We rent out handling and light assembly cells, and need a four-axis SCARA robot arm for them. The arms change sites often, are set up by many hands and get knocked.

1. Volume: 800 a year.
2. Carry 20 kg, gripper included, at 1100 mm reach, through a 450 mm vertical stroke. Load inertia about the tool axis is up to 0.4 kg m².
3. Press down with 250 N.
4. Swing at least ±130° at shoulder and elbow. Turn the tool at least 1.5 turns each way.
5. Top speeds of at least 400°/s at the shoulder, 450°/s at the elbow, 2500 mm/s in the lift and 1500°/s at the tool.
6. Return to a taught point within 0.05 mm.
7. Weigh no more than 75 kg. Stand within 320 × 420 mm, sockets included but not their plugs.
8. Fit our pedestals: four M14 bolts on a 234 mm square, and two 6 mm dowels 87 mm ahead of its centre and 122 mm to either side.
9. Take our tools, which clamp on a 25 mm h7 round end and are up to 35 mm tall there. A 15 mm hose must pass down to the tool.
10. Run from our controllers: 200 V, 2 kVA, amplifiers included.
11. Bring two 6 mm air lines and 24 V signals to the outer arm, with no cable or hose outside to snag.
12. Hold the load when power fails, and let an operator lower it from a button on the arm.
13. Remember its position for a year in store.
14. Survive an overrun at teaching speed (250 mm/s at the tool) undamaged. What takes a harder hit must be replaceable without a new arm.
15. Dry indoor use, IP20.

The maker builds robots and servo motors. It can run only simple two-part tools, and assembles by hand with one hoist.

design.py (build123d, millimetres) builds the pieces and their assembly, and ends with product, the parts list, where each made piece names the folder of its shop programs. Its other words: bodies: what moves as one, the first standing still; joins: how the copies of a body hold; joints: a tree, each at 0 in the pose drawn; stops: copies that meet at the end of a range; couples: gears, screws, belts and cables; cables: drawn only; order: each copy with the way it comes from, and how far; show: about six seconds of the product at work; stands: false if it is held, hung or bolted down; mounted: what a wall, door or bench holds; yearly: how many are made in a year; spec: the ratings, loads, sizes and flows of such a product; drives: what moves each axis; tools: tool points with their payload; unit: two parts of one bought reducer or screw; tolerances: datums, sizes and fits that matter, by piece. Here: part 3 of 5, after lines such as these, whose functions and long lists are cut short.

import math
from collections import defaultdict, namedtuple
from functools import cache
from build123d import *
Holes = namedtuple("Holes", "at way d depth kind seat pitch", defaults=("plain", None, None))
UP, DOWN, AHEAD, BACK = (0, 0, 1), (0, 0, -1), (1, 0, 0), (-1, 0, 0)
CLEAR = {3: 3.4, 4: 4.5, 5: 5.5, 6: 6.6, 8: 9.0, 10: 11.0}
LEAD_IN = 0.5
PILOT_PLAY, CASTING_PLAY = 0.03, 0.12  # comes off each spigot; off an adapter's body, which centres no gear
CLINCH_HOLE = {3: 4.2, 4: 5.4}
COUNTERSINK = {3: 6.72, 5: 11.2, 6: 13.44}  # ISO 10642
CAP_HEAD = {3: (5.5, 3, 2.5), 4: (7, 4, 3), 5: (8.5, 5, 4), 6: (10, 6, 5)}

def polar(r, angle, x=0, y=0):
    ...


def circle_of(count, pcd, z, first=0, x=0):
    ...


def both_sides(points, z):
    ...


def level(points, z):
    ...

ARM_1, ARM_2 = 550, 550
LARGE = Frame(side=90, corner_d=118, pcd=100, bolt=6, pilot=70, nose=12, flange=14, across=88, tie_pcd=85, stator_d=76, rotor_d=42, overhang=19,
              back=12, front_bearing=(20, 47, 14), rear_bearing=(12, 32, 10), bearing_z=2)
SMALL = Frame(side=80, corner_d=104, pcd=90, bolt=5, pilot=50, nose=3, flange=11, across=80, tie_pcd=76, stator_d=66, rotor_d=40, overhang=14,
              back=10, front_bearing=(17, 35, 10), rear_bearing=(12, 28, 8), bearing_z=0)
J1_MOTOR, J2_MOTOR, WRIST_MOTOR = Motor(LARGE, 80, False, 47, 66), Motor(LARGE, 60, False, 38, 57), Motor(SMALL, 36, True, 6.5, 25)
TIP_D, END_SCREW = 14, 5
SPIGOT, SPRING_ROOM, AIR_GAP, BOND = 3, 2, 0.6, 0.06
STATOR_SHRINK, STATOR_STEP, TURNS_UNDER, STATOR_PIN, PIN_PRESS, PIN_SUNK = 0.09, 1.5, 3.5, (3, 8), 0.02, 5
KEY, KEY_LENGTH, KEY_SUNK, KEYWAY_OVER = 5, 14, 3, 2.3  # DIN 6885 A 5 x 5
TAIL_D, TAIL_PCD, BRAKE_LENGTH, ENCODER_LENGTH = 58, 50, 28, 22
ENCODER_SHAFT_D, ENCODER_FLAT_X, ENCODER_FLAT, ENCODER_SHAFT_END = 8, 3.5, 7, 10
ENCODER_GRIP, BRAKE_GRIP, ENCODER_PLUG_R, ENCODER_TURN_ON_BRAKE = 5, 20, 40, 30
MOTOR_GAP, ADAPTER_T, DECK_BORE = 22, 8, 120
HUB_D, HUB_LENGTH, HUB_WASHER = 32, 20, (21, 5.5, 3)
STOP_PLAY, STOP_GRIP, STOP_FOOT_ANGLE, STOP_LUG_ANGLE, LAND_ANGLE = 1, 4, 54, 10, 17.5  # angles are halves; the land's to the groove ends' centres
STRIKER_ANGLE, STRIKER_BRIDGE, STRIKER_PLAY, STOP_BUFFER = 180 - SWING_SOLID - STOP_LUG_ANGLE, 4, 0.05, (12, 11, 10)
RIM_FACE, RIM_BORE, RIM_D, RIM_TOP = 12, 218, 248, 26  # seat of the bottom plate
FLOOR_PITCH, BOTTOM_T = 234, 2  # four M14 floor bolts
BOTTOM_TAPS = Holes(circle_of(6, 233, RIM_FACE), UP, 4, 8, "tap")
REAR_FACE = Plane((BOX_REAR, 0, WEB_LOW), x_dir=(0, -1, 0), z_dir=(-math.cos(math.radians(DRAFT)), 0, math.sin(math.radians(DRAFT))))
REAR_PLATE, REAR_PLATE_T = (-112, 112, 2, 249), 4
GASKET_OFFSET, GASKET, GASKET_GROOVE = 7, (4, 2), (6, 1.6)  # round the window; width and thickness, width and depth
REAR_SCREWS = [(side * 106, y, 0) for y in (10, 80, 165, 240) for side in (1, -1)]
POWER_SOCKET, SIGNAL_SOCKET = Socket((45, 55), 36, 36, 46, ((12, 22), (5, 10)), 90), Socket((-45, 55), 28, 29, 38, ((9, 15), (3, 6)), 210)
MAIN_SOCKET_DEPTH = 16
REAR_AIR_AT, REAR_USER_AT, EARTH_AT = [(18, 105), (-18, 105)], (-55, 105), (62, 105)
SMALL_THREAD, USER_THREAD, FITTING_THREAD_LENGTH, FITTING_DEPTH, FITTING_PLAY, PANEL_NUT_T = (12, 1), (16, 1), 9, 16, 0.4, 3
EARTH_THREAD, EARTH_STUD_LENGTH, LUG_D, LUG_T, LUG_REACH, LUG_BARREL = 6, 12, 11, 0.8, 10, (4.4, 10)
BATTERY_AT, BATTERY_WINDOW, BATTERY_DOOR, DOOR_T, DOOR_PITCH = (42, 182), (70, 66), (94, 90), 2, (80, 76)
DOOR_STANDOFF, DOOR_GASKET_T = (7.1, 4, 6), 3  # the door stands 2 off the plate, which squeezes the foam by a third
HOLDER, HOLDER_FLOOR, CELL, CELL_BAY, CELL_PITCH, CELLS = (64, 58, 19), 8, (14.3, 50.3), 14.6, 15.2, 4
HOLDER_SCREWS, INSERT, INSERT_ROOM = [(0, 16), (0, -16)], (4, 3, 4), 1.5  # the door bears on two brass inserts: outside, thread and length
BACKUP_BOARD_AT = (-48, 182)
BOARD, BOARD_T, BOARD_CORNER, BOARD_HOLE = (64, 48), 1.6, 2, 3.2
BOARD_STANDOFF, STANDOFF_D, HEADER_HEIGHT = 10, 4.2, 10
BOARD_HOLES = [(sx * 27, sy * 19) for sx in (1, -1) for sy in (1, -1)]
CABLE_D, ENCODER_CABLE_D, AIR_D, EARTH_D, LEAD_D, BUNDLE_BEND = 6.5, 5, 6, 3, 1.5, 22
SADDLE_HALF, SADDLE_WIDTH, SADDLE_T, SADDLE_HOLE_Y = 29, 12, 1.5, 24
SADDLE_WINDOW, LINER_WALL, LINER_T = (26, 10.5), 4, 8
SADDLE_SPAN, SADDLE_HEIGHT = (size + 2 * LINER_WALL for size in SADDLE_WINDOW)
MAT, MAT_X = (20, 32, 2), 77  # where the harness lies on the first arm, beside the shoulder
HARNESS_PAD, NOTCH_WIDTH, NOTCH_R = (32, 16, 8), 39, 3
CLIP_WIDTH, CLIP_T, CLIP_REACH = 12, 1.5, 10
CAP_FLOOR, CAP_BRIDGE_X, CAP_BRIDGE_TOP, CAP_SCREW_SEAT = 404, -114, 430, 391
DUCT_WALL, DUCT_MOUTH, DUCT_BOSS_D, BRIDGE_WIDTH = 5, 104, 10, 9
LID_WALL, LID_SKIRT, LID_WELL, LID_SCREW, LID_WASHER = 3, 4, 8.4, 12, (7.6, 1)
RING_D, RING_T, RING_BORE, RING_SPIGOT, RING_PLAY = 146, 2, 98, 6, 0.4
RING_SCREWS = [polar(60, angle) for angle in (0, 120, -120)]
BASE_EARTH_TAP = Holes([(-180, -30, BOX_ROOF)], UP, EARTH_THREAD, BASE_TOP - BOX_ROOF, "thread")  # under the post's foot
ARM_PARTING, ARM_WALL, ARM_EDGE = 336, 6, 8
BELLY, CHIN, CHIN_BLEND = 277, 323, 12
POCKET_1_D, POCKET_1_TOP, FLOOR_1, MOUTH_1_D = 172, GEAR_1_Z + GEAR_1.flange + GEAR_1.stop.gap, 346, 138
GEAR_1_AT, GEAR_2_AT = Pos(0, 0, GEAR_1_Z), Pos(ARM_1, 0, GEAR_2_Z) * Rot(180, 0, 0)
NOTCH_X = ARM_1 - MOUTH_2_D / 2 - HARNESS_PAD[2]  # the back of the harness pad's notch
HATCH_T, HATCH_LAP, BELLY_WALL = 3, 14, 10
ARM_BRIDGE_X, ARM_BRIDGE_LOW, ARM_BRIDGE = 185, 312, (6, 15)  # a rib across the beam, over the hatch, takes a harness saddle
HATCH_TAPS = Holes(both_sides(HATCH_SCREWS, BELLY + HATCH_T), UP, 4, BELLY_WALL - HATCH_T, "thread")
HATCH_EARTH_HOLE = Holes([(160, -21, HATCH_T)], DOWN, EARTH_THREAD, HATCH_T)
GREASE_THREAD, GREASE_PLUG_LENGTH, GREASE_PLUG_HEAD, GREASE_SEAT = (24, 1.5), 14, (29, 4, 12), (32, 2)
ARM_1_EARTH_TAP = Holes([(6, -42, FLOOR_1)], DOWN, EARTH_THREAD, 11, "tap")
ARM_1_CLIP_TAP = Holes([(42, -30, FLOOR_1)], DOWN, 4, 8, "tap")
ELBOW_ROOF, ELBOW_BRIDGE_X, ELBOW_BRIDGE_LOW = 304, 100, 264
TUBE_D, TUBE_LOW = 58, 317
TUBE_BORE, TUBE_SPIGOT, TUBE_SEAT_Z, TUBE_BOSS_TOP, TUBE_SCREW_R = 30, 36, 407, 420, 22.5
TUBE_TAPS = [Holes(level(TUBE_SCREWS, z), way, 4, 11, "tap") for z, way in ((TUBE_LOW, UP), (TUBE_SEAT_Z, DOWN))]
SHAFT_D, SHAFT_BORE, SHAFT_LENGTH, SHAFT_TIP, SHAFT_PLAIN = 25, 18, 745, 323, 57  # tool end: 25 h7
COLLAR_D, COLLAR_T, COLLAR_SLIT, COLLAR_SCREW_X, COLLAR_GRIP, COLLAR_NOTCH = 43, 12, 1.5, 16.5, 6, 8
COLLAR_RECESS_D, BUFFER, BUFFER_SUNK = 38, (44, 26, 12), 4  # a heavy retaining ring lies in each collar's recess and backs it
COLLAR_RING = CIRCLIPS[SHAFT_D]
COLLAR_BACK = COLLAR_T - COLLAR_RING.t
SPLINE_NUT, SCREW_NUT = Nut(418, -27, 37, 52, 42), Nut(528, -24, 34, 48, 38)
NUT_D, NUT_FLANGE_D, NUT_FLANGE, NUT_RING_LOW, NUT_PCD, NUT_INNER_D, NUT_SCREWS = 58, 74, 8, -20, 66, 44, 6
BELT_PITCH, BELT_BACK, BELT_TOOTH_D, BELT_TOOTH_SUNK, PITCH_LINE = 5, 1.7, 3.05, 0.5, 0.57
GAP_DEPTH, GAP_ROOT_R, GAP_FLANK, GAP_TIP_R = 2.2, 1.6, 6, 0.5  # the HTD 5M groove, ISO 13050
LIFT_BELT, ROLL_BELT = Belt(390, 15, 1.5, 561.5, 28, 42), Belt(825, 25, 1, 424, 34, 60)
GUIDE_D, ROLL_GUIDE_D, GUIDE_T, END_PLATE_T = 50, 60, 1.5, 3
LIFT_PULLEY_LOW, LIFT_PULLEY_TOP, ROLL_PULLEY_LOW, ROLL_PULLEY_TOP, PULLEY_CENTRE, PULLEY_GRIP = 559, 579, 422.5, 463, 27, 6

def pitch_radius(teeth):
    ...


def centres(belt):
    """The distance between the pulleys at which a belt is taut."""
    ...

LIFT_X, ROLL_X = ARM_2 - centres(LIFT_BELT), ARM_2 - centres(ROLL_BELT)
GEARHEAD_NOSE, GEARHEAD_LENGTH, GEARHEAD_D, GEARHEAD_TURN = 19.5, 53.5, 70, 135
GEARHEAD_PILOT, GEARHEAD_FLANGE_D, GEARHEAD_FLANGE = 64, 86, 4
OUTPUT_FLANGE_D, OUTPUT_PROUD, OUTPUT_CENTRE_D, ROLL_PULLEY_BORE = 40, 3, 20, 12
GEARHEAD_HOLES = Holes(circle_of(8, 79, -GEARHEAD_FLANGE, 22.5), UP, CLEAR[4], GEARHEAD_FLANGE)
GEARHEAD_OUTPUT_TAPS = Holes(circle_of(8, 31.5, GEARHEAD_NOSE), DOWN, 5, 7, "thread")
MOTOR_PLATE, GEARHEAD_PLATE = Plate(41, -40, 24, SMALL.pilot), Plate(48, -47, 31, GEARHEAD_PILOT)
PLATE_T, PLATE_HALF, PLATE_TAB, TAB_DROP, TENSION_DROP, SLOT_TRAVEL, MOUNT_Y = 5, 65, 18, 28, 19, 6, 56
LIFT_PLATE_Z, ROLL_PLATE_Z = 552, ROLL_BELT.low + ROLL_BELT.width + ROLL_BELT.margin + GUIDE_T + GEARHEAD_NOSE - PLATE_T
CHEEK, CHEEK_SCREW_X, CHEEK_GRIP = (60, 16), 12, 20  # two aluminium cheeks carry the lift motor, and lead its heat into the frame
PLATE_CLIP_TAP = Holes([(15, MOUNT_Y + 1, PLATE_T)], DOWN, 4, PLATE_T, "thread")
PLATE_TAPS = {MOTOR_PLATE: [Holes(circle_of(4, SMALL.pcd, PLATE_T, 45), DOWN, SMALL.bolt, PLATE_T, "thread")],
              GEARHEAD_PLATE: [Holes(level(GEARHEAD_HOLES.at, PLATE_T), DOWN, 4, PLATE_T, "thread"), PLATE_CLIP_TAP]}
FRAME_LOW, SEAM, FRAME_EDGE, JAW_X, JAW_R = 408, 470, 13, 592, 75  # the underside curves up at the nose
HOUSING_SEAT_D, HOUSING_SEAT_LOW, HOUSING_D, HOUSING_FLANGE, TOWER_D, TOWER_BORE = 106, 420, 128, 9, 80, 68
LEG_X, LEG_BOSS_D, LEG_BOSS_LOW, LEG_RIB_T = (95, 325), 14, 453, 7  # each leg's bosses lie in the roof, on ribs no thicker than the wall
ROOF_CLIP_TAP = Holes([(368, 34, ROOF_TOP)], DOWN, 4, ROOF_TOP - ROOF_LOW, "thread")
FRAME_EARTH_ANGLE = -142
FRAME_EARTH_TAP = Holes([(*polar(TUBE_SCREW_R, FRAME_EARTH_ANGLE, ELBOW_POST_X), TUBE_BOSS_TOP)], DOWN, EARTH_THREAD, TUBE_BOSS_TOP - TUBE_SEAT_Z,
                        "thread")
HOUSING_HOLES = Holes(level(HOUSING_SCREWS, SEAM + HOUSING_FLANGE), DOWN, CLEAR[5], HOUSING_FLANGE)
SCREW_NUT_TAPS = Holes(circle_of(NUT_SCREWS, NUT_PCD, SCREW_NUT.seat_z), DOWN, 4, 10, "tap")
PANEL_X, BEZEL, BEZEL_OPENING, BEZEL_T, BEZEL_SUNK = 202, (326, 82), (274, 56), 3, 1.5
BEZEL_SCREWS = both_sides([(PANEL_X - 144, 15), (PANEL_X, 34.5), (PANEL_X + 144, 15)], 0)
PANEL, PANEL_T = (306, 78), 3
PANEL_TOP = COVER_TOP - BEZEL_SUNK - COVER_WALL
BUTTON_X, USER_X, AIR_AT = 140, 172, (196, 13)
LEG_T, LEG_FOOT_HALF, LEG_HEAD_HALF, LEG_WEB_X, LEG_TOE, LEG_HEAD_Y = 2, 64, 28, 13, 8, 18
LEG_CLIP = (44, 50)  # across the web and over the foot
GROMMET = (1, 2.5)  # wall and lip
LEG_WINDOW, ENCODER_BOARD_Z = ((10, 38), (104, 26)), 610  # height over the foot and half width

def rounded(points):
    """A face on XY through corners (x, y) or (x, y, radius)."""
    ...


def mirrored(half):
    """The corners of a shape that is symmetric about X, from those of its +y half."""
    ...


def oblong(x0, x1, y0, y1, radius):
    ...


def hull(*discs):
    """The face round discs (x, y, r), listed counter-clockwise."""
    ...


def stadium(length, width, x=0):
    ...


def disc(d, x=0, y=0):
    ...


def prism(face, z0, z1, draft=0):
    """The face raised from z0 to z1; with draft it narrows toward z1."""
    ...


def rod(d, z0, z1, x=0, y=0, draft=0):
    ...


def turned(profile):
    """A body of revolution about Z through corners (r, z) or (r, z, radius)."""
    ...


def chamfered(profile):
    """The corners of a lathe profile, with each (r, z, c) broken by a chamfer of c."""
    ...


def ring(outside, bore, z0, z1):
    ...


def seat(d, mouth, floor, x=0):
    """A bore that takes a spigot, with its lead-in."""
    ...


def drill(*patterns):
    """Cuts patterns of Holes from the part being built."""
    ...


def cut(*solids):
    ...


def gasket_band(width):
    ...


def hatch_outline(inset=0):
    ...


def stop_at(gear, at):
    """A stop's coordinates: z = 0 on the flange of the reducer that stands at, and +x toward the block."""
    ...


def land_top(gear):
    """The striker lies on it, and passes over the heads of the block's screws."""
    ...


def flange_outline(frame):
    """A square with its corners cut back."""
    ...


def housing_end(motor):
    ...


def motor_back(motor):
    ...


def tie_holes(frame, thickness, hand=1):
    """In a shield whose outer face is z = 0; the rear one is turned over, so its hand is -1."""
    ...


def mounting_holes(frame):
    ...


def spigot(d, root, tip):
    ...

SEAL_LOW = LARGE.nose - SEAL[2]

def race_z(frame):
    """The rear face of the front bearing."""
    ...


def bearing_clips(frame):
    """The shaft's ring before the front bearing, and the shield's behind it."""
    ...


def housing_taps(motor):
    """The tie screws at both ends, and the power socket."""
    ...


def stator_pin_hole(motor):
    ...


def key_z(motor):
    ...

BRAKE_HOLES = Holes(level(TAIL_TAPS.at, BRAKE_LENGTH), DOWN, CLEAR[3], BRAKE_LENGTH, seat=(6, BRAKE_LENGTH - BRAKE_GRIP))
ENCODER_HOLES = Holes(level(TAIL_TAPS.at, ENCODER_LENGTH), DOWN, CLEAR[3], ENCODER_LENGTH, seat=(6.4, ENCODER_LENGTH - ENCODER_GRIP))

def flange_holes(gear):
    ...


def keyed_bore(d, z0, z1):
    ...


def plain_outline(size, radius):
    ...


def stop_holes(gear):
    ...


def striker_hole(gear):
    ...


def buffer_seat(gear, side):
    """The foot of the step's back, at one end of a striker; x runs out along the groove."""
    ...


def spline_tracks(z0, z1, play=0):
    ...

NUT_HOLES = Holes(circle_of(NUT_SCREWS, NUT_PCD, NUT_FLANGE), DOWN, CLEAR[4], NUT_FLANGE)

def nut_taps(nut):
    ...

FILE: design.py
@cache
def make_nut_ring():
    """The outer ring of a rotary nut's support bearing."""
    bore, r = NUT_INNER_D / 2 + 0.05, (NUT_D - PILOT_PLAY) / 2
    with BuildPart() as outer:
        add(turned(chamfered([(bore, NUT_RING_LOW), (r, NUT_RING_LOW, LEAD_IN), (r, 0), (NUT_FLANGE_D / 2, 0),
                              (NUT_FLANGE_D / 2, NUT_FLANGE, LEAD_IN), (bore, NUT_FLANGE), (bore, 2.05), (bore + 3, -0.95), (bore + 3, -13.05),
                              (bore, -16.05)])))
        drill(NUT_HOLES)
    return outer.part


@cache
def make_nut(nut):
    bore, r, head = SHAFT_D / 2 + 0.04, NUT_INNER_D / 2, (nut.head_d - PILOT_PLAY) / 2
    with BuildPart() as inner:
        add(turned(chamfered([(bore, nut.low, LEAD_IN), (r, nut.low, LEAD_IN), (r, -16), (r + 3, -13), (r + 3, -1), (r, 2), (r, NUT_FLANGE + 0.5),
                              (head, NUT_FLANGE + 0.5), (head, nut.top, LEAD_IN), (bore, nut.top, LEAD_IN)])))
        if nut == SPLINE_NUT:
            add(spline_tracks(nut.low + 4, nut.top - 4, 0.08))
        drill(nut_taps(nut))
    return inner.part


NUT_HOUSING_PROFILE = chamfered([
    (TOWER_BORE / 2, SEAM, LEAD_IN), (HOUSING_SEAT_D / 2 - SPIGOT, SEAM), (HOUSING_SEAT_D / 2 - SPIGOT, SEAM - SPIGOT),
    ((HOUSING_SEAT_D - PILOT_PLAY) / 2, SEAM - SPIGOT, LEAD_IN), ((HOUSING_SEAT_D - PILOT_PLAY) / 2, SEAM),
    (HOUSING_D / 2, SEAM, LEAD_IN), (HOUSING_D / 2, SEAM + HOUSING_FLANGE, LEAD_IN), (TOWER_D / 2, SEAM + HOUSING_FLANGE, 2),
    (TOWER_D / 2, SCREW_NUT.seat_z, LEAD_IN), (NUT_D / 2, SCREW_NUT.seat_z, LEAD_IN), (NUT_D / 2, SCREW_NUT.seat_z + NUT_RING_LOW - 2),
    (TOWER_BORE / 2, SCREW_NUT.seat_z + NUT_RING_LOW - 7)])


@cache
def make_nut_housing():
    with BuildPart() as housing:
        add(turned(NUT_HOUSING_PROFILE))
        drill(HOUSING_HOLES, SCREW_NUT_TAPS)
    return housing.part


def tip_radius(teeth):
    return pitch_radius(teeth) - PITCH_LINE

def toothed_outline(teeth):
    """The section of a pulley bar: round-bottomed grooves whose flanks flare out into the tip radii."""
    r, flank = tip_radius(teeth), math.radians(GAP_FLANK)
    apex = r - GAP_DEPTH + GAP_ROOT_R - GAP_ROOT_R / math.sin(flank)
    mouth = math.degrees(flank - math.asin(apex / r * math.sin(flank)))
    return rounded([(*polar(reach, 360 * k / teeth + turn), radius) for k in range(teeth)
                    for reach, turn, radius in ((r, -mouth, GAP_TIP_R), (apex, 0, GAP_ROOT_R), (r, mouth, GAP_TIP_R))])


def pulley_width(belt):
    return belt.width + 2 * belt.margin


def drive_pulley_profile(belt):
    """The lift's is bored for the motor's shaft; the roll's has a spigot for the gearhead's output flange."""
    r, width, neck, tip = pitch_radius(belt.small), pulley_width(belt), (OUTPUT_CENTRE_D - PILOT_PLAY) / 2, -GUIDE_T - SPIGOT
    if belt == LIFT_BELT:
        return chamfered([(TIP_D / 2, width, 0.3), (r, width), (r, 0), (TIP_D / 2, 0, 0.3)])
    return chamfered([(ROLL_PULLEY_BORE / 2, width, 0.3), (r, width), (r, 0), (neck, 0), (neck, tip, LEAD_IN), (ROLL_PULLEY_BORE / 2, tip, 0.3)])


ROLL_PULLEY_HOLES = Holes(level(GEARHEAD_OUTPUT_TAPS.at, pulley_width(ROLL_BELT)), DOWN, CLEAR[5], pulley_width(ROLL_BELT))


@cache
def make_drive_pulley(belt):
    with BuildPart() as pulley:
        extrude(toothed_outline(belt.small), pulley_width(belt), both=True)
        add(turned(drive_pulley_profile(belt)), mode=Mode.INTERSECT)
        if belt == LIFT_BELT:
            cut(keyed_bore(TIP_D, 0, pulley_width(belt)))
        else:
            drill(ROLL_PULLEY_HOLES)
    return pulley.part


def nut_pulley_profile(belt, nut, low, top):
    """The lift pulley has a recess for its buffer."""
    r, face, recess = pitch_radius(belt.large), nut.seat_z + nut.top, BUFFER[0] / 2 + 3
    skirt = [(r - 8, low, LEAD_IN), (r - 8, face - 4), (nut.head_d / 2, face - 4, LEAD_IN)] if face - low > 4 else [(nut.head_d / 2, low, LEAD_IN)]
    crown = [(PULLEY_CENTRE / 2, top - BUFFER_SUNK), (recess, top - BUFFER_SUNK), (recess, top, LEAD_IN)] if nut == SCREW_NUT else [
        (PULLEY_CENTRE / 2, top)]
    return chamfered([*crown, (r, top), (r, low), *skirt, (nut.head_d / 2, face), (PULLEY_CENTRE / 2, face)])


def nut_pulley_holes(nut, top):
    thick = top - nut.seat_z - nut.top
    return Holes(level(nut_taps(nut).at, top), DOWN, CLEAR[5], thick, seat=(9, thick - PULLEY_GRIP))


LIFT_PULLEY = (LIFT_BELT, SCREW_NUT, LIFT_PULLEY_LOW, LIFT_PULLEY_TOP)
ROLL_PULLEY = (ROLL_BELT, SPLINE_NUT, ROLL_PULLEY_LOW, ROLL_PULLEY_TOP)


@cache
def make_nut_pulley(belt, nut, low, top):
    with BuildPart() as pulley:
        add(prism(toothed_outline(belt.large), low, top))
        add(turned(nut_pulley_profile(belt, nut, low, top)), mode=Mode.INTERSECT)
        drill(nut_pulley_holes(nut, top))
    return pulley.part


@cache
def make_belt(belt):
    """About the large pulley; its teeth are drawn on the free spans only"""
    span, small, large = centres(belt), tip_radius(belt.small), tip_radius(belt.large)
    with BuildPart() as band:
        extrude(hull((0, 0, large + BELT_BACK), (-span, 0, small + BELT_BACK)), belt.width, dir=UP)
        extrude(hull((0, 0, large), (-span, 0, small)), belt.width, dir=UP, mode=Mode.SUBTRACT)
        slope = math.degrees(math.asin((large - small) / span))
        tooth = rod(BELT_TOOTH_D, 0, belt.width, 0, -BELT_TOOTH_SUNK)
        teeth = [Rot(0, 0, slope) * Pos(-s, large) * tooth for s in range(3 * BELT_PITCH, int(span) - 3 * BELT_PITCH, BELT_PITCH)]
        add(teeth + [t.mirror(Plane.XZ) for t in teeth])
    return band.part


@cache
def make_washer(outside, bore, thickness):
    with BuildPart() as washer:
        with BuildSketch():
            Circle(outside / 2)
            Circle(bore / 2, mode=Mode.SUBTRACT)
        extrude(amount=thickness)
    return washer.part


BELT_GUIDE, END_PLATE = (GUIDE_D, TIP_D + 0.3, GUIDE_T), (GUIDE_D, CLEAR[END_SCREW], END_PLATE_T)
GEARHEAD_TAPS = Holes(circle_of(4, SMALL.pcd, -GEARHEAD_LENGTH, 45 + GEARHEAD_TURN), UP, SMALL.bolt, SMALL.flange, "thread")
CARRIER_BACK, CARRIER_FRONT, CARRIER_R = -20, 6, 28  # the planets and the output's bearings are left out


def roll_guide_blank():
    return blank(disc(ROLL_GUIDE_D), disc(OUTPUT_CENTRE_D + 0.5), (CLEAR[5], GEARHEAD_OUTPUT_TAPS.at))


@cache
def make_roll_guide():
    return flat_piece(roll_guide_blank(), GUIDE_T)


@cache
def make_gearhead_case():
    back, nose, seal = -GEARHEAD_LENGTH, GEARHEAD_NOSE - OUTPUT_PROUD, OUTPUT_FLANGE_D / 2 + 0.05
    with BuildPart() as case:
        add([rod(GEARHEAD_FLANGE_D, -GEARHEAD_FLANGE, 0), Rot(0, 0, GEARHEAD_TURN) * prism(flange_outline(SMALL), back, back + SMALL.flange)])
        add([rod(GEARHEAD_D, back, 0), spigot(GEARHEAD_PILOT, 0, nose)])
        cut(turned([(0, back), (SMALL.pilot / 2, back), (SMALL.pilot / 2, back + 4), (15, back + 4), (15, CARRIER_BACK - 0.1),
                    (CARRIER_R + 0.1, CARRIER_BACK - 0.1), (CARRIER_R + 0.1, CARRIER_FRONT + 0.1), (seal, CARRIER_FRONT + 0.1), (seal, nose), (0, nose)]))
        drill(GEARHEAD_HOLES, GEARHEAD_TAPS)
    return case.part


@cache
def make_gearhead_sun():
    """The sun gear with its sleeve, which the motor's shaft carries; in the motor's coordinates."""
    low, end = WRIST_MOTOR.shoulder_z, WRIST_MOTOR.tip_z + 0.5
    with BuildPart() as sun:
        add([rod(26, low, end + 2), rod(8, end + 2, GEARHEAD_LENGTH - 0.2)])
        cut(rod(TIP_D, low, end), keyed_bore(TIP_D, low, end))
    return sun.part


@cache
def make_gearhead_carrier():
    r = OUTPUT_FLANGE_D / 2
    with BuildPart() as carrier:
        add(turned(chamfered([(5, CARRIER_BACK), (CARRIER_R, CARRIER_BACK), (CARRIER_R, CARRIER_FRONT), (r, CARRIER_FRONT), (r, GEARHEAD_NOSE, 0.3),
                              (0, GEARHEAD_NOSE), (0, 0), (5, 0)])))
        cut(seat(OUTPUT_CENTRE_D, GEARHEAD_NOSE, GEARHEAD_NOSE - SPIGOT - 1))
        drill(GEARHEAD_OUTPUT_TAPS)
    return carrier.part


def bent(points, thickness, radius):
    """The section of a strip whose left face runs through the points, with right-angled bends."""
    ways = [(Vector(*b) - Vector(*a)).normalized() for a, b in zip(points, points[1:])]
    left, right = [], []
    for p, before, after in zip(points, ways[:1] + ways, ways + ways[-1:]):
        turn = before.cross(after).Z
        across = (before + after) * (1 if turn else 0.5) * thickness
        radii = ((radius,), (radius + thickness,))[::1 if turn > 0 else -1] if turn else ((), ())
        left.append((*p, *radii[0]))
        right.append((p[0] + across.Y, p[1] - across.X, *radii[1]))
    return rounded(left + right[::-1])


def plate_slots(plate):
    return both_sides([(-plate.slot_x, MOUNT_Y), (plate.slot_x, MOUNT_Y)], 0)


def tension_taps(plate):
    return Holes(both_sides([(plate.rear - 2 * PLATE_T, MOUNT_Y)], -TENSION_DROP), AHEAD, 4, PLATE_T, "thread")


def motor_plate_outline(plate, rear):
    """The plate with its two tabs, which end at rear."""
    inner = PLATE_HALF - PLATE_TAB
    with BuildSketch() as outline:
        add(rounded(mirrored([(plate.front, PLATE_HALF, 5), (rear, PLATE_HALF), (rear, inner), (plate.rear + 1, inner)])))
        Circle(plate.pilot / 2 + 0.2, mode=Mode.SUBTRACT)
        with Locations(*plate_slots(plate)):
            SlotCenterToCenter(SLOT_TRAVEL, CLEAR[5], mode=Mode.SUBTRACT)
    return outline.face()


@cache
def make_motor_plate(plate):
    tab_x = plate.rear - PLATE_T
    with BuildPart() as part:
        extrude(Plane.XZ * bent([(plate.front, 0), (tab_x, 0), (tab_x, -TAB_DROP)], PLATE_T, PLATE_T), PLATE_HALF, both=True)
        add(prism(motor_plate_outline(plate, tab_x - 2 * PLATE_T), -TAB_DROP, PLATE_T), mode=Mode.INTERSECT)
        drill(*PLATE_TAPS[plate], tension_taps(plate))
    return part.part


CHEEK_HEIGHT = LIFT_PLATE_Z - SEAM
CHEEK_HOLES = Holes([(side * CHEEK_SCREW_X, 0, CHEEK_HEIGHT) for side in (1, -1)], DOWN, CLEAR[5], CHEEK_HEIGHT, seat=(9.5, CHEEK_HEIGHT - CHEEK_GRIP))
CHEEK_TAPS = Holes([(side * MOTOR_PLATE.slot_x, 0, CHEEK_HEIGHT) for side in (1, -1)], DOWN, 5, 12, "tap")


@cache
def make_cheek():
    with BuildPart() as cheek:
        with BuildSketch():
            Rectangle(*CHEEK)
        extrude(amount=CHEEK_HEIGHT)
        drill(CHEEK_HOLES, CHEEK_TAPS)
    return cheek.part


COLLAR_PROFILE = chamfered([(SHAFT_D / 2 + 0.01, COLLAR_BACK), (COLLAR_RECESS_D / 2, COLLAR_BACK), (COLLAR_RECESS_D / 2, COLLAR_T, 0.3),
                            (COLLAR_D / 2, COLLAR_T, LEAD_IN), (COLLAR_D / 2, 0, LEAD_IN), (SHAFT_D / 2 + 0.01, 0, 0.3)])
COLLAR_HOLE = Holes([(COLLAR_SCREW_X, COLLAR_GRIP, COLLAR_BACK / 2)], (0, -1, 0), CLEAR[4], COLLAR_GRIP)
COLLAR_TAP = Holes([(COLLAR_SCREW_X, 0, COLLAR_BACK / 2)], (0, -1, 0), 4, COLLAR_D / 2 - 4, "thread")


@cache
def make_collar():
    with BuildPart() as collar:
        add(turned(COLLAR_PROFILE))
        cut(prism(oblong(0, COLLAR_D, -COLLAR_SLIT / 2, COLLAR_SLIT / 2, 0.1), 0, COLLAR_T))
        notch = hull((0, 0, COLLAR_NOTCH / 2), (COLLAR_D, 0, COLLAR_NOTCH / 2))
        cut(Plane(COLLAR_HOLE.at[0], x_dir=AHEAD, z_dir=(0, 1, 0)) * prism(notch, 0, COLLAR_D))
        drill(COLLAR_HOLE, COLLAR_TAP)
    return collar.part


# ================================================================ posts, rings, plates and brackets

ELBOW_POST_PROFILE = chamfered([
    (TUBE_BORE / 2, TUBE_SEAT_Z + SPIGOT, LEAD_IN), ((TUBE_SPIGOT - PILOT_PLAY) / 2, TUBE_SEAT_Z + SPIGOT, LEAD_IN),
    ((TUBE_SPIGOT - PILOT_PLAY) / 2, TUBE_SEAT_Z), (TUBE_D / 2, TUBE_SEAT_Z, LEAD_IN), (TUBE_D / 2, TUBE_LOW, LEAD_IN),
    ((TUBE_SPIGOT - PILOT_PLAY) / 2, TUBE_LOW), ((TUBE_SPIGOT - PILOT_PLAY) / 2, TUBE_LOW - SPIGOT, LEAD_IN),
    (TUBE_BORE / 2, TUBE_LOW - SPIGOT, LEAD_IN)])


@cache
def make_elbow_post():
    with BuildPart() as post:
        add(turned(ELBOW_POST_PROFILE))
        drill(*TUBE_TAPS)
    return post.part


RING_HOLES = Holes(level(RING_SCREWS, RING_T), DOWN, CLEAR[3], RING_T)
GAP_RING_PROFILE = chamfered([(RING_BORE / 2, RING_T, 1), (RING_D / 2, RING_T), (RING_D / 2, 0), ((DUCT_MOUTH - RING_PLAY) / 2, 0),
                              ((DUCT_MOUTH - RING_PLAY) / 2, -RING_SPIGOT, LEAD_IN), (RING_BORE / 2, -RING_SPIGOT, 1)])


@cache
def make_gap_ring():
    with BuildPart() as gap_ring:
        add(turned(GAP_RING_PROFILE))
        with Locations(*RING_HOLES.at):
            CounterSinkHole(RING_HOLES.d / 2, COUNTERSINK[3] / 2, RING_T, 90)
    return gap_ring.part


def blank(outline, *openings):
    """A flat blank: its outline less holes (d, places) and windows."""
    with BuildSketch() as sketch:
        add(outline)
        for opening in openings:
            if isinstance(opening, Face):
                add(opening, mode=Mode.SUBTRACT)
            else:
                with Locations(*(place[:2] for place in opening[1])):
                    Circle(opening[0] / 2, mode=Mode.SUBTRACT)
    return sketch.face()


def flat_piece(face, thickness, *patterns):
    with BuildPart() as piece:
        extrude(face, thickness, dir=UP)
        drill(*patterns)
    return piece.part


def around(centre, offsets):
    return [(centre[0] + x, centre[1] + y) for x, y in offsets]


def corners(width, height):
    return [(sx * width / 2, sy * height / 2) for sx in (1, -1) for sy in (1, -1)]


def bottom_plate_blank():
    return blank(disc(RIM_D - 2), (CLEAR[4], BOTTOM_TAPS.at))


def make_bottom_plate():
    return flat_piece(bottom_plate_blank(), BOTTOM_T)


def hatch_blank():
    return blank(hatch_outline(0.5), (CLEAR[4], HATCH_TAPS.at))


def make_hatch():
    return flat_piece(hatch_blank(), HATCH_T, HATCH_EARTH_HOLE)


def rear_plate_holes(points, d, kind="plain"):
    return Holes(level(points, REAR_PLATE_T), DOWN, d, REAR_PLATE_T, kind)


MAIN_SOCKET_TAPS = rear_plate_holes([p for socket in (POWER_SOCKET, SIGNAL_SOCKET) for p in around(socket.at, corners(socket.pitch, socket.pitch))],
                                    4, "thread")
DOOR_STANDOFF_HOLES = rear_plate_holes(around(BATTERY_AT, corners(*DOOR_PITCH)), DOOR_STANDOFF[0])
REAR_PLATE_DRILLED = (MAIN_SOCKET_TAPS, DOOR_STANDOFF_HOLES, rear_plate_holes([EARTH_AT], EARTH_THREAD),
                      rear_plate_holes(around(BACKUP_BOARD_AT, BOARD_HOLES), STANDOFF_D))


def connector_plate_blank():
    return blank(oblong(*REAR_PLATE, 4), (CLEAR[4], REAR_SCREWS),
                 *((socket.shell + FITTING_PLAY, [socket.at]) for socket in (POWER_SOCKET, SIGNAL_SOCKET)),
                 (SMALL_THREAD[0] + FITTING_PLAY, REAR_AIR_AT), (USER_THREAD[0] + FITTING_PLAY, [REAR_USER_AT]),
                 Pos(*BATTERY_AT) * plain_outline(BATTERY_WINDOW, 3))


def make_connector_plate():
    return flat_piece(connector_plate_blank(), REAR_PLATE_T, *REAR_PLATE_DRILLED)


def make_gasket():
    return flat_piece(gasket_band(GASKET[0]), GASKET[1])


def door_gasket_blank():
    return blank(plain_outline(BATTERY_DOOR, 5), (DOOR_STANDOFF[0] + FITTING_PLAY, corners(*DOOR_PITCH)), plain_outline(BATTERY_WINDOW, 3))


def make_door_gasket():
    return flat_piece(door_gasket_blank(), DOOR_GASKET_T)


def battery_door_blank():
    return blank(plain_outline(BATTERY_DOOR, 5), (CLEAR[4], corners(*DOOR_PITCH)), (CLEAR[3], HOLDER_SCREWS))


def make_battery_door():
    return flat_piece(battery_door_blank(), DOOR_T)


PANEL_SCREWS = both_sides([(x, LEG_HEAD_Y) for x in LEG_X], PANEL_T)
PANEL_AIR_AT, PANEL_USER_AT, BUTTON_AT = both_sides([AIR_AT], 0), (USER_X, 0), (BUTTON_X, 0)
BEZEL_NUT_HOLES = Holes(BEZEL_SCREWS, UP, CLINCH_HOLE[3], PANEL_T)


def panel_blank():
    return blank(stadium(*PANEL, PANEL_X), (CLEAR[4], PANEL_SCREWS), (SMALL_THREAD[0] + FITTING_PLAY, [*PANEL_AIR_AT, BUTTON_AT]),
                 (USER_THREAD[0] + FITTING_PLAY, [PANEL_USER_AT]))


def make_panel():
    return flat_piece(panel_blank(), PANEL_T, BEZEL_NUT_HOLES)


def bezel_blank():
    return blank(stadium(*BEZEL, PANEL_X), stadium(*BEZEL_OPENING, PANEL_X))


def make_bezel():
    with BuildPart() as bezel:
        extrude(bezel_blank(), BEZEL_T, dir=UP)
        with Locations(*level(BEZEL_SCREWS, BEZEL_T)):
            CounterSinkHole(CLEAR[3] / 2, COUNTERSINK[3] / 2, BEZEL_T, 90)
    return bezel.part


LEG_HEIGHT = PANEL_TOP - PANEL_T - SEAM
LEG_NUT_HOLES = Holes(both_sides([(0, LEG_HEAD_Y)], LEG_HEIGHT), DOWN, CLINCH_HOLE[4], LEG_T)
LEG_FOOT_HOLES = Holes(both_sides([(0, MOUNT_Y)], LEG_T), DOWN, CLEAR[4], LEG_T)
LEG_STANDOFF_HOLES = Holes([(LEG_WEB_X, y, ENCODER_BOARD_Z - SEAM + z) for y, z in BOARD_HOLES], AHEAD, STANDOFF_D, LEG_T)
LEG_CLIP_HOLE = Holes([(LEG_WEB_X, *LEG_CLIP)], AHEAD, CLINCH_HOLE[4], LEG_T)
LEG_EDGE = [(2 * LEG_T, LEG_FOOT_HALF), (LEG_HEIGHT - 24, LEG_HEAD_HALF + 7), (LEG_HEIGHT - 2 * LEG_T, LEG_HEAD_HALF)]


def leg_window(grown=0):
    """Along the web's height and across it."""
    (low, wide), (high, narrow) = LEG_WINDOW
    return rounded(mirrored([(low - grown, wide + grown, 8 + grown), (high + grown, narrow + grown, 8 + grown)]))


@cache
def make_grommet():
    """Edging that lies round a leg's window, where the cables pass."""
    wall, lip = GROMMET
    with BuildPart() as grommet:
        with BuildSketch(Plane((LEG_WEB_X - wall, 0, 0), x_dir=UP, z_dir=AHEAD)):
            add(leg_window(lip))
            add(leg_window(-wall), mode=Mode.SUBTRACT)
        extrude(amount=LEG_T + 2 * wall)
        with BuildSketch(Plane((LEG_WEB_X, 0, 0), x_dir=UP, z_dir=AHEAD)):
            add(leg_window(lip + 1))
            add(leg_window(), mode=Mode.SUBTRACT)
        extrude(amount=LEG_T, mode=Mode.SUBTRACT)
    return grommet.part


@cache
def make_panel_leg():
    web = Plane((-LEG_TOE, 0, 0), x_dir=UP, z_dir=AHEAD)
    with BuildPart() as leg:
        section = bent([(-LEG_TOE, LEG_T), (LEG_WEB_X, LEG_T), (LEG_WEB_X, LEG_HEIGHT - LEG_T), (-LEG_TOE, LEG_HEIGHT - LEG_T)], LEG_T, LEG_T)
        extrude(Plane.XZ * section, LEG_FOOT_HALF, both=True)
        outline = rounded(mirrored([(0, LEG_FOOT_HALF), *LEG_EDGE, (LEG_HEIGHT, LEG_HEAD_HALF)]))
        add(web * prism(blank(outline, leg_window()), 0, LEG_TOE + LEG_WEB_X + LEG_T), mode=Mode.INTERSECT)
        drill(LEG_NUT_HOLES, LEG_FOOT_HOLES, LEG_STANDOFF_HOLES, LEG_CLIP_HOLE)
    return leg.part


SADDLE_HOLES = Holes(both_sides([(0, SADDLE_HOLE_Y)], SADDLE_T), DOWN, CLEAR[4], SADDLE_T)


@cache
def make_saddle():
    half = SADDLE_SPAN / 2
    with BuildPart() as saddle:
        section = bent([(SADDLE_HALF, 0), (half, 0), (half, SADDLE_HEIGHT), (-half, SADDLE_HEIGHT), (-half, 0), (-SADDLE_HALF, 0)], SADDLE_T,
                       SADDLE_T)
        extrude(Plane.YZ * section, SADDLE_WIDTH / 2, both=True)
        drill(SADDLE_HOLES)
    return saddle.part


def liner_outline():
    """Half of the frame round a saddle's window, with its back on y = 0."""
    outside, inside, top = SADDLE_SPAN / 2, SADDLE_WINDOW[0] / 2, SADDLE_HEIGHT / 2
    half = [(outside, 0, 2), (outside, top, 0.5), (inside, top, 0.5), (inside, LINER_WALL, 1)]
    return rounded(half + [(-x, y, r) for x, y, r in half[::-1]])


@cache
def make_liner():
    return flat_piece(liner_outline(), LINER_T)


@cache
def make_mat():
    return flat_piece(plain_outline(MAT, 1), MAT[2])


def harness_pad_outline():
    return plain_outline(HARNESS_PAD, 2)


@cache
def make_harness_pad():
    return flat_piece(harness_pad_outline(), HARNESS_PAD[2])


def make_board():
    return flat_piece(blank(plain_outline(BOARD, BOARD_CORNER), (BOARD_HOLE, BOARD_HOLES)), BOARD_T)


# ================================================================ bought fittings and fasteners

CLINCH_BODY = {3: (6.3, 1.5), 4: (7.9, 2)}
BUTTON_HEAD = {3: (5.7, 1.65, 2), 4: (7.6, 2.2, 2.5), 5: (9.5, 2.75, 3), 6: (10.5, 3.3, 4), 10: (17.5, 5.5, 6)}


@cache
def make_screw(standard):
    """A socket screw by its name, such as ISO4762 M4x12."""
    kind, size = standard.split(" M")
    d, length = map(int, size.split("x"))
    r = d / 2
    if kind == "ISO4762":
        head, top, key = CAP_HEAD[d]
        profile = [(r, 0), (head / 2, 0), (head / 2, top, d / 10), (0, top)]
    elif kind == "ISO7380":
        head, top, key = BUTTON_HEAD[d]
        profile = [(r, 0), (head / 2, 0), (head / 2, 0.15 * top), (0.45 * head, 0.4 * top), (0.34 * head, 0.78 * top), (0.21 * head, top), (0, top)]
    else:
        head, top, key = COUNTERSINK[d], 0, BUTTON_HEAD[d][2]
        profile = [(r, r - head / 2), (head / 2, 0), (0, 0)]
    with BuildPart() as screw:
        add(turned(chamfered([(0, -length), (r, -length, min(0.12 * d, 0.6)), *profile])))
        with BuildSketch(Plane.XY.offset(top)):
            RegularPolygon(key / 2, 6, major_radius=False)
        extrude(amount=-0.55 * (top or d), mode=Mode.SUBTRACT)
    return screw.part


@cache
def make_lid_screw():
    with BuildPart() as screw:
        add([Pos(0, 0, LID_WASHER[1]) * make_screw(f"ISO4762 M4x{LID_SCREW}"), rod(LID_WASHER[0], 0, LID_WASHER[1])])
    return screw.part


@cache
def make_dowel(d, length):
    with BuildPart() as pin:
        add(turned(chamfered([(0, 0), (d / 2, 0, 0.4), (d / 2, length, 0.4), (0, length)])))
    return pin.part


def clip_axis(d, x=0):
    """A point of the cable in a clip; it runs along x."""
    return x, CLIP_REACH, d / 2 + CLIP_T


@cache
def make_cable_clip(d):
    with BuildPart() as clip:
        extrude(rounded([(-CLIP_WIDTH / 2, -5, 4), (CLIP_WIDTH / 2, -5, 4), (CLIP_WIDTH / 2, CLIP_REACH), (-CLIP_WIDTH / 2, CLIP_REACH)]), CLIP_T, dir=UP)
        add(Plane(clip_axis(d), z_dir=AHEAD) * ring(d + 2 * CLIP_T - 0.2, d - 0.2, -CLIP_WIDTH / 2, CLIP_WIDTH / 2))
        cut(rod(CLEAR[4], 0, CLIP_T))
    return clip.part


def hexagon(across_flats):
    return rounded([polar(across_flats / math.sqrt(3), 60 * k) for k in range(6)])


@cache
def make_grease_plug():
    head, height, key = GREASE_PLUG_HEAD
    r = GREASE_THREAD[0] / 2
    with BuildPart() as plug:
        add(turned(chamfered([(0, -GREASE_PLUG_LENGTH), (r, -GREASE_PLUG_LENGTH, 1), (r, 0), (head / 2, 0), (head / 2, height, LEAD_IN),
                              (0, height)])))
        cut(prism(hexagon(key), height - 7.5, height))
    return plug.part


@cache
def make_hexagon_nut(d, across_flats, thickness):
    with BuildPart() as nut:
        extrude(hexagon(across_flats), thickness, dir=UP)
        cut(rod(d, 0, thickness))
    return nut.part


@cache
def make_clinch_nut(d):
    body, height = CLINCH_BODY[d]
    with BuildPart() as nut:
        add([ring(body, d, 0, height), ring(CLINCH_HOLE[d], d, -0.9, 0)])
    return nut.part


@cache
def make_earth_stud():
    r, length = EARTH_THREAD / 2, EARTH_STUD_LENGTH
    with BuildPart() as stud:
        add(turned(chamfered([(0, 0), (r, 0), (r, length, 0.6), (0, length)])))
    return stud.part


@cache
def make_earth_lug():
    """A ring terminal whose barrel is bent upright."""
    d, height = LUG_BARREL
    with BuildPart() as lug:
        extrude(hull((0, 0, LUG_D / 2), (LUG_REACH, 0, d / 2 + 0.3)), LUG_T, dir=UP)
        add(rod(d, LUG_T, height, LUG_REACH))
        cut(rod(EARTH_THREAD + 0.4, 0, LUG_T))
    return lug.part


@cache
def make_insert():
    """A heat-set insert; its knurls are left out"""
    outside, thread, length = INSERT
    with BuildPart() as insert:
        add(ring(outside, thread, -length, 0))
    return insert.part


@cache
def make_fitting(thread, bore):
    """An air port, a socket or a button that goes in from outside, with a nut behind; collets, contacts and plunger are left out"""
    d = thread[0]
    with BuildPart() as fitting:
        add([rod(d, -FITTING_THREAD_LENGTH, 0), rod(d - 2, -FITTING_DEPTH, -FITTING_THREAD_LENGTH), rod(d - 1, 0, 4)])
        extrude(hexagon(d + 3), 2.5, dir=UP)
        if bore:
            cut(rod(bore, -FITTING_DEPTH if bore < AIR_D else -4, 4))
    return fitting.part


MAIN_SOCKET_T = 3


@cache
def make_main_socket(kind):
    """A keyed, flanged receptacle for one of the controller's cables."""
    with BuildPart() as socket:
        extrude(plain_outline((kind.flange,) * 2, 4), MAIN_SOCKET_T, dir=UP)
        add(rod(kind.shell, -MAIN_SOCKET_DEPTH, 12))
        cut(rod(kind.shell - 5, 0, 12))
        add(rod(3, 0, 11, *polar(kind.shell / 2 - 2.5, kind.key)))
        add([rod(kind.shell / 18, 0, 8, x, y) for count, pcd in kind.poles for x, y, _ in circle_of(count, pcd, 0, 15)])
        drill(Holes(level(corners(kind.pitch, kind.pitch), MAIN_SOCKET_T), DOWN, CLEAR[4], MAIN_SOCKET_T))
    return socket.part


HOLDER_HOLES = Holes(level(HOLDER_SCREWS, 0), UP, INSERT[0], INSERT[2] + INSERT_ROOM)
CELL_X = [(k - (CELLS - 1) / 2) * CELL_PITCH for k in range(CELLS)]
CELL_Z = HOLDER_FLOOR + CELL[0] / 2 - 2


@cache
def make_battery_holder():
    with BuildPart() as holder:
        extrude(plain_outline(HOLDER, 2), HOLDER[2] - 2.5, dir=UP)
        cut(*(Plane((x, 0, CELL_Z + (CELL_BAY - CELL[0]) / 2), z_dir=(0, 1, 0)) * rod(CELL_BAY, -CELL[1] / 2, CELL[1] / 2) for x in CELL_X))
        drill(HOLDER_HOLES)
    return holder.part


@cache
def make_cell():
    r, length = CELL[0] / 2, CELL[1]
    with BuildPart() as cell:
        add(turned(chamfered([(0, 0), (r, 0, 0.4), (r, length - 1.2, 0.4), (2.55, length - 1.2), (2.55, length), (0, length)])))
    return cell.part


# ================================================================ where each copy sits, in the order of assembly

PLACES, BODIES, JOINS = defaultdict(list), defaultdict(list), []
HERE, OVER = Location(), Rot(180, 0, 0)
ELBOW_AT, QUILL_AT = Pos(ARM_1, 0), Pos(ARM_1 + ARM_2, 0)
J1_MOTOR_AT, J2_MOTOR_AT = GEAR_1_AT * Pos(0, 0, -MOTOR_GAP) * Rot(0, 0, 180), GEAR_2_AT * Pos(0, 0, -MOTOR_GAP)
LIFT_PLATE_AT, ROLL_PLATE_AT = Pos(ARM_1 + LIFT_X, 0, LIFT_PLATE_Z), Pos(ARM_1 + ROLL_X, 0, ROLL_PLATE_Z)
LIFT_MOTOR_AT, GEARHEAD_AT = LIFT_PLATE_AT * Rot(0, 0, 180), ROLL_PLATE_AT * Pos(0, 0, PLATE_T) * OVER
ROLL_MOTOR_AT = GEARHEAD_AT * Pos(0, 0, -GEARHEAD_LENGTH) * Rot(0, 0, GEARHEAD_TURN)
REAR_PLATE_AT = REAR_FACE.location
OUTSIDE_PLATE = REAR_PLATE_AT * Pos(0, 0, REAR_PLATE_T)
DOOR_AT, PANEL_AT = REAR_PLATE_AT * Pos(*BATTERY_AT, DOOR_STANDOFF[2]), Pos(ARM_1, 0, PANEL_TOP - PANEL_T)
HOLDER_AT = DOOR_AT * Rot(0, 180, 0)
BACKUP_AT = OUTSIDE_PLATE * Pos(*BACKUP_BOARD_AT) * Rot(0, 180, 0)
ENCODER_BOARD_AT = Plane((ARM_1 + LEG_X[0] + LEG_WEB_X, 0, ENCODER_BOARD_Z), x_dir=(0, 1, 0), z_dir=AHEAD).location
PLATE_LUG_AT, BASE_LUG_AT = REAR_PLATE_AT * Pos(*EARTH_AT) * OVER, Pos(*BASE_EARTH_TAP.at[0]) * Rot(0, 0, -90) * OVER
ARM_1_LUG_AT, FRAME_LUG_AT = Pos(*ARM_1_EARTH_TAP.at[0]), ELBOW_AT * Pos(*FRAME_EARTH_TAP.at[0]) * Rot(0, 0, FRAME_EARTH_ANGLE)
HATCH_AT = Pos(0, 0, BELLY)
HATCH_LUG_AT, EARTH_CLIP_AT = HATCH_AT * Pos(*HATCH_EARTH_HOLE.at[0]) * Rot(0, 0, 180), Pos(*ARM_1_CLIP_TAP.at[0])
ROOF_CLIP_AT = ELBOW_AT * Pos(*ROOF_CLIP_TAP.at[0]) * Rot(0, 0, 180)
PLATE_CLIP_AT = ROLL_PLATE_AT * Pos(*PLATE_CLIP_TAP.at[0]) * Rot(0, 0, 180)
CAP_SADDLE_AT, ARM_SADDLE_AT = Pos(CAP_BRIDGE_X, 0, CAP_BRIDGE_TOP), Pos(ARM_BRIDGE_X, 0, ARM_BRIDGE_LOW) * OVER
ELBOW_SADDLE_AT = Pos(ARM_1 + ELBOW_BRIDGE_X, 0, ELBOW_BRIDGE_LOW) * OVER
LEG_CLIP_AT = Plane((ARM_1 + LEG_X[0] + LEG_WEB_X + LEG_T, LEG_CLIP[0], SEAM + LEG_CLIP[1]), x_dir=DOWN, z_dir=AHEAD).location


def lifted(at, z):
    return at * Pos(0, 0, z)


def place_of(at, point=(0, 0, 0)):
    return [round(v, 3) for v in (at * Pos(*point)).position]


def way_of(at, way=UP):
    return [round(v, 5) for v in (at * Pos(*way)).position - at.position]


def fit(piece, body, *places):
    """Sets new copies of a piece on a body, and gives their names."""
    names = [f"{piece}-{len(PLACES[piece]) + k + 1}" for k in range(len(places))]
    PLACES[piece] += places
    BODIES[body] += names
    return names


def last(piece):
    return f"{piece}-{len(PLACES[piece])}"


def step(copies, at=HERE, way=UP, travel=250):
    """The copies come from a way that is given in the coordinates of at."""
    return {"put": copies, "from": way_of(at, way), "travel": travel}


def put(piece, body, *places, way=UP, travel=250, join=None):
    """A step with new copies of one piece; join is how they hold, and to which piece's last copy."""
    copies = fit(piece, body, *places)
    if join:
        JOINS.extend([copy, last(join[1]), join[0]] for copy in copies)
    return step(copies, places[0], way, travel)

def mouths(at, holes, above=0):
    """Where screw heads bear: at the holes' mouths or counterbores, or so far above them."""
    sunk = (holes.seat[1] if holes.seat else 0) - above
    return [at * Plane(Vector(mouth) + Vector(holes.way) * sunk, z_dir=-Vector(holes.way)).location for mouth in holes.at]


def screws(piece, body, at, holes, above=0, travel=250):
    return put(piece, body, *mouths(at, holes, above), travel=travel)


def group(name, steps, at=HERE, way=UP, travel=350):
    """The steps that build a group on the bench, and the one that puts it in."""
    return [{"group": name, "steps": steps}, step([f"@{name}"], at, way, travel)]


def tail_of(at, motor):
    return lifted(at, motor_back(motor)) * OVER


def encoder_of(at, motor):
    return lifted(tail_of(at, motor), BRAKE_LENGTH) * Rot(0, 0, ENCODER_TURN_ON_BRAKE) if motor.brake else tail_of(at, motor)


def socket_of(at, motor):
    return mouths(at, housing_taps(motor)[2])[0]


def bearing(size, at, body, rotor, way):
    name = f"Bearing {BEARINGS[size]}"
    return step(fit(f"{name} inner ring", rotor, at) + fit(f"{name} outer ring", body, at), at, way)


def circlip(clip, body, at, groove, way=UP, travel=250):
    return put(f"Retaining ring {clip.d}", body, at, way=way, travel=travel, join=("snap", groove))


def servo(motor, at, body, rotor):
    """The steps that build a motor. Its front bearing lies between a shoulder and a retaining ring, on the shaft as in the shield."""
    frame, kind = motor.frame, MOTORS[motor]
    size, shaft = "Large" if frame == LARGE else "Small", f"{kind} motor shaft"
    tail, encoder, socket = tail_of(at, motor), encoder_of(at, motor), socket_of(at, motor)
    rear, shield, (shaft_clip, shield_clip) = housing_end(motor) + SPIGOT - frame.rear_bearing[2], f"{size} front shield", bearing_clips(frame)
    housing = f"{kind} motor housing"
    steps = [put(housing, body, at), put("Stator pin", body, *mouths(at, stator_pin_hole(motor), -STATOR_PIN[1]), join=("press", housing)),
             put(f"{kind} stator", body, at, join=("press", housing)),
             put(f"{size} rear shield", body, tail), screws("Tie screw, thread lock", body, tail, tie_holes(frame, frame.back, -1)),
             put(f"{size} preload spring", body, lifted(at, rear - SPRING_ROOM))]
    front = [put(shield, body, at), bearing(frame.front_bearing, lifted(at, race_z(frame)), body, rotor, DOWN),
             circlip(shield_clip, body, lifted(at, race_z(frame) - shield_clip.t), shield, DOWN),
             put(shaft, rotor, at, way=DOWN), circlip(shaft_clip, rotor, lifted(at, frame.bearing_z), shaft),
             put(f"{kind} rotor", rotor, at, way=DOWN, join=("glue", shaft)), bearing(frame.rear_bearing, lifted(at, rear), body, rotor, DOWN)]
    JOINS.extend([last(f"Bearing {BEARINGS[ring_size]} inner ring"), last(shaft), "press"] for ring_size in (frame.front_bearing, frame.rear_bearing))
    JOINS.append([last(f"Bearing {BEARINGS[frame.front_bearing]} outer ring"), last(shield), "glue"])
    if frame == LARGE:  # the seal goes up the shaft's ramp before the key is in
        front += [put("Lip seal", body, lifted(at, SEAL_LOW), join=("press", shield)), put("Motor O-ring", body, lifted(at, frame.nose / 2))]
    steps += [*group(f"{rotor} set", front, at), screws("Tie screw, thread lock", body, at, tie_holes(frame, frame.flange))]
    if motor.brake:
        steps += [step(fit("Brake", body, tail) + fit("Brake disc", rotor, tail), tail), screws("Brake screw, thread lock", body, tail, BRAKE_HOLES)]
    hub = lifted(tail, BRAKE_LENGTH * motor.brake)
    return steps + [put("Encoder disc", rotor, hub), put("Encoder hub screw, thread lock", rotor, lifted(hub, ENCODER_SHAFT_END + 3)),
                    put("Encoder", body, encoder), screws("Encoder screw, thread lock", body, encoder, ENCODER_HOLES),
                    step(fit("Motor socket", body, socket) + fit("Motor plug", body, socket), socket)]


def key(at, rotor, z):
    return put("Key", rotor, at * Pos(TIP_D / 2 - KEY_SUNK, 0, z), way=AHEAD)


def joint_drive(joint, gear, at, motor_at, body):
    """Adapter, reducer and stop block come from the output's side, and the motor from the other."""
    rotor, name, block = f"{joint} rotor", f"{joint} stop block", stop_at(gear, at)
    held, hub_top = mouths(block, stop_holes(gear)), lifted(motor_at, gear.motor.shoulder_z + HUB_LENGTH)
    plain = [place for place in mouths(at, flange_holes(gear))
             if all((lifted(place, STOP_GRIP).position - other.position).length > 1 for other in held)]
    steps = [put(f"{joint} motor adapter", body, at), put(f"{joint} flange O-ring", body, lifted(at, SUNK)),
             step(fit(f"{joint} flexspline", body, at) + fit(f"{joint} crossed rollers", body, at) + fit(f"{joint} circular spline", LINK, at)
                  + fit(f"{joint} wave generator", rotor, lifted(motor_at, MOTOR_GAP)), at),
             put(f"{joint} flange screw, thread lock", body, *plain), put(name, body, block), put(f"{joint} stop screw, thread lock", body, *held)]
    steps += group(f"{joint} motor", servo(gear.motor, motor_at, body, rotor) + [key(motor_at, rotor, key_z(gear.motor))], at, DOWN)
    return steps + [screws("Large motor screw, thread lock", body, motor_at, mounting_holes(LARGE), travel=300),
                    put("Hub washer", rotor, hub_top), put("Shaft end screw, thread lock", rotor, lifted(hub_top, HUB_WASHER[2])),
                    put(f"{joint} output O-ring", LINK, lifted(at, gear.length - SUNK))]


def striker(joint, gear, at):
    """The steps that set a striker with its buffers on the first arm's land."""
    name, place = f"{joint} striker", lifted(stop_at(gear, at), land_top(gear) - STRIKER_BRIDGE) * Rot(0, 0, 180)
    steps = [put(name, LINK, place), put("Stop buffer", LINK, *(place * buffer_seat(gear, side) for side in (1, -1)), way=DOWN, join=("glue", name))]
    return [*group(name, steps, place, DOWN), screws(f"{joint} striker screw, thread lock", LINK, place, striker_hole(gear))]


def lift_drive_pulley(at, body):
    low = lifted(at, WRIST_MOTOR.shoulder_z)
    end = lifted(low, GUIDE_T + pulley_width(LIFT_BELT))
    return [put("Belt guide", body, low), key(at, body, key_z(WRIST_MOTOR)), put("Lift drive pulley", body, lifted(low, GUIDE_T)),
            put("Pulley end plate", body, end), put("Shaft end screw, thread lock", body, lifted(end, END_PLATE_T))]


def gearhead_screws(at):
    """Each comes in from the side, under the motor's adapter."""
    return [{"put": fit("Gearhead screw, thread lock", ARM, place), "path": [way_of(place, (0, 0, 20)), way_of(at, (2 * x, 2 * y, 0))]}
            for place, (x, y, _) in zip(mouths(at, GEARHEAD_HOLES), GEARHEAD_HOLES.at)]


def roll_drive_pulley(at, body):
    """Eight screws clamp it between its guides to the gearhead's output flange, for 100 N m by friction against a peak of 24."""
    pulley = lifted(at, GEARHEAD_NOSE + GUIDE_T)
    return [put("Roll belt guide", body, lifted(pulley, -GUIDE_T)), put("Roll drive pulley", body, pulley),
            put("Roll belt guide", body, lifted(pulley, pulley_width(ROLL_BELT))),
            screws("Roll pulley screw, thread lock", body, pulley, ROLL_PULLEY_HOLES, GUIDE_T)]


def tension_screws(plate, at, half):
    """Their tips bear on what the plate stands on, and draw it away from the shaft."""
    taps, length = tension_taps(plate), int(SCREWS["Tension screw"].split("x")[1])
    return [screws("Tension lock nut", ARM, at, taps), screws("Tension screw", ARM, at, taps, taps.at[0][0] + half + length)]


def plate_screws(plate, at):
    washers = [at * Pos(x, y, PLATE_T) for x, y, _ in plate_slots(plate)]
    return [put("Plate washer", ARM, *washers), put("Plate screw, thread lock", ARM, *(lifted(place, PLATE_WASHER[2]) for place in washers))]


def collar(at):
    """The collar is slid out against its ring, which it then shuts in, and is clamped there"""
    steps = [put("Stop collar", "shaft", at, join=("clamp", "Ball screw spline shaft")), screws("Collar screw, thread lock", "shaft", at, COLLAR_HOLE)]
    return [*group(f"{last('Stop collar')} with screw", steps, at),
            circlip(COLLAR_RING, "shaft", lifted(at, COLLAR_BACK), "Ball screw spline shaft")]


def cable_clip(piece, body, at):
    return [put(piece, body, at), put("Sheet screw, thread lock", body, lifted(at, CLIP_T))]


def board(name, at, body, sheet):
    """On four standoffs that are pressed into a sheet whose far face is at."""
    feet = [at * Pos(x, y) for x, y in BOARD_HOLES]
    return [put("Standoff", body, *feet, way=DOWN, join=("press", sheet)), put(name, body, lifted(at, BOARD_STANDOFF)),
            put("Board screw, thread lock", body, *(lifted(foot, BOARD_STANDOFF + BOARD_T) for foot in feet))]


def liner(at, body, seat_of):
    """With its back on z = 0 of at."""
    return put("Saddle liner", body, at * Plane.YZ.offset(-LINER_T / 2).location, way=(0, 1, 0), join=("glue", seat_of))


def saddle(at, body):
    steps = [put("Harness saddle", body, at), liner(lifted(at, SADDLE_HEIGHT) * OVER, body, "Harness saddle")]
    return [*group(last("Harness saddle"), steps, at, travel=150), screws("Sheet screw, thread lock", body, at, SADDLE_HOLES, travel=150)]


def harness_rests():
    """The mat goes in through the shoulder hub's mouth; the pad comes straight up into its notch."""
    upright = Plane.YZ.offset(NOTCH_X).location * Pos(0, CHIN + ARM_WALL + MAT[2] - HARNESS_PAD[1] / 2)
    return [{"put": put("Harness mat", LINK, Pos(MAT_X, 0, FLOOR_1), join=("glue", "First arm"))["put"], "path": [(-MAT_X, 0, 0), (0, 0, 150)]},
            put("Harness pad", LINK, upright, way=(0, -1, 0), travel=150, join=("glue", "First arm"))]


def leg(at):
    return [put("Panel leg", ARM, at), put("Grommet", ARM, at, way=AHEAD, join=("snap", "Panel leg")),
            put("Clinch nut", ARM, *(place * OVER for place in mouths(at, LEG_NUT_HOLES, -LEG_T)), travel=20, join=("press", "Panel leg"))]


def fittings(piece, nut, body, sheet, thickness, *points):
    """Through a sheet whose inner face is z = 0."""
    places = [sheet * Pos(*point[:2]) for point in points]
    return [put(piece, body, *(lifted(place, thickness) for place in places)), put(nut, body, *(place * OVER for place in places))]


def earth(body, at, travel=250):
    return [put("Earth lug", body, at, travel=travel), put("Earth screw", body, lifted(at, LUG_T), travel=travel)]


def gap_ring(at, body):
    return [put("Gap ring", body, at), screws("Ring screw, thread lock", body, at, RING_HOLES)]


def lid_screws(at, body, places):
    return put("Lid screw with spring washer", body, *(at * Pos(x, y, LID_WALL) for x, y, _ in both_sides(places, 0)))


BEARINGS = {LARGE.front_bearing: 6204, LARGE.rear_bearing: 6201, SMALL.front_bearing: 6003, SMALL.rear_bearing: 6001}
MOTORS = {J1_MOTOR: "J1", J2_MOTOR: "J2", WRIST_MOTOR: "Wrist"}
PLATE_WASHER = (10, 5.3, 1)
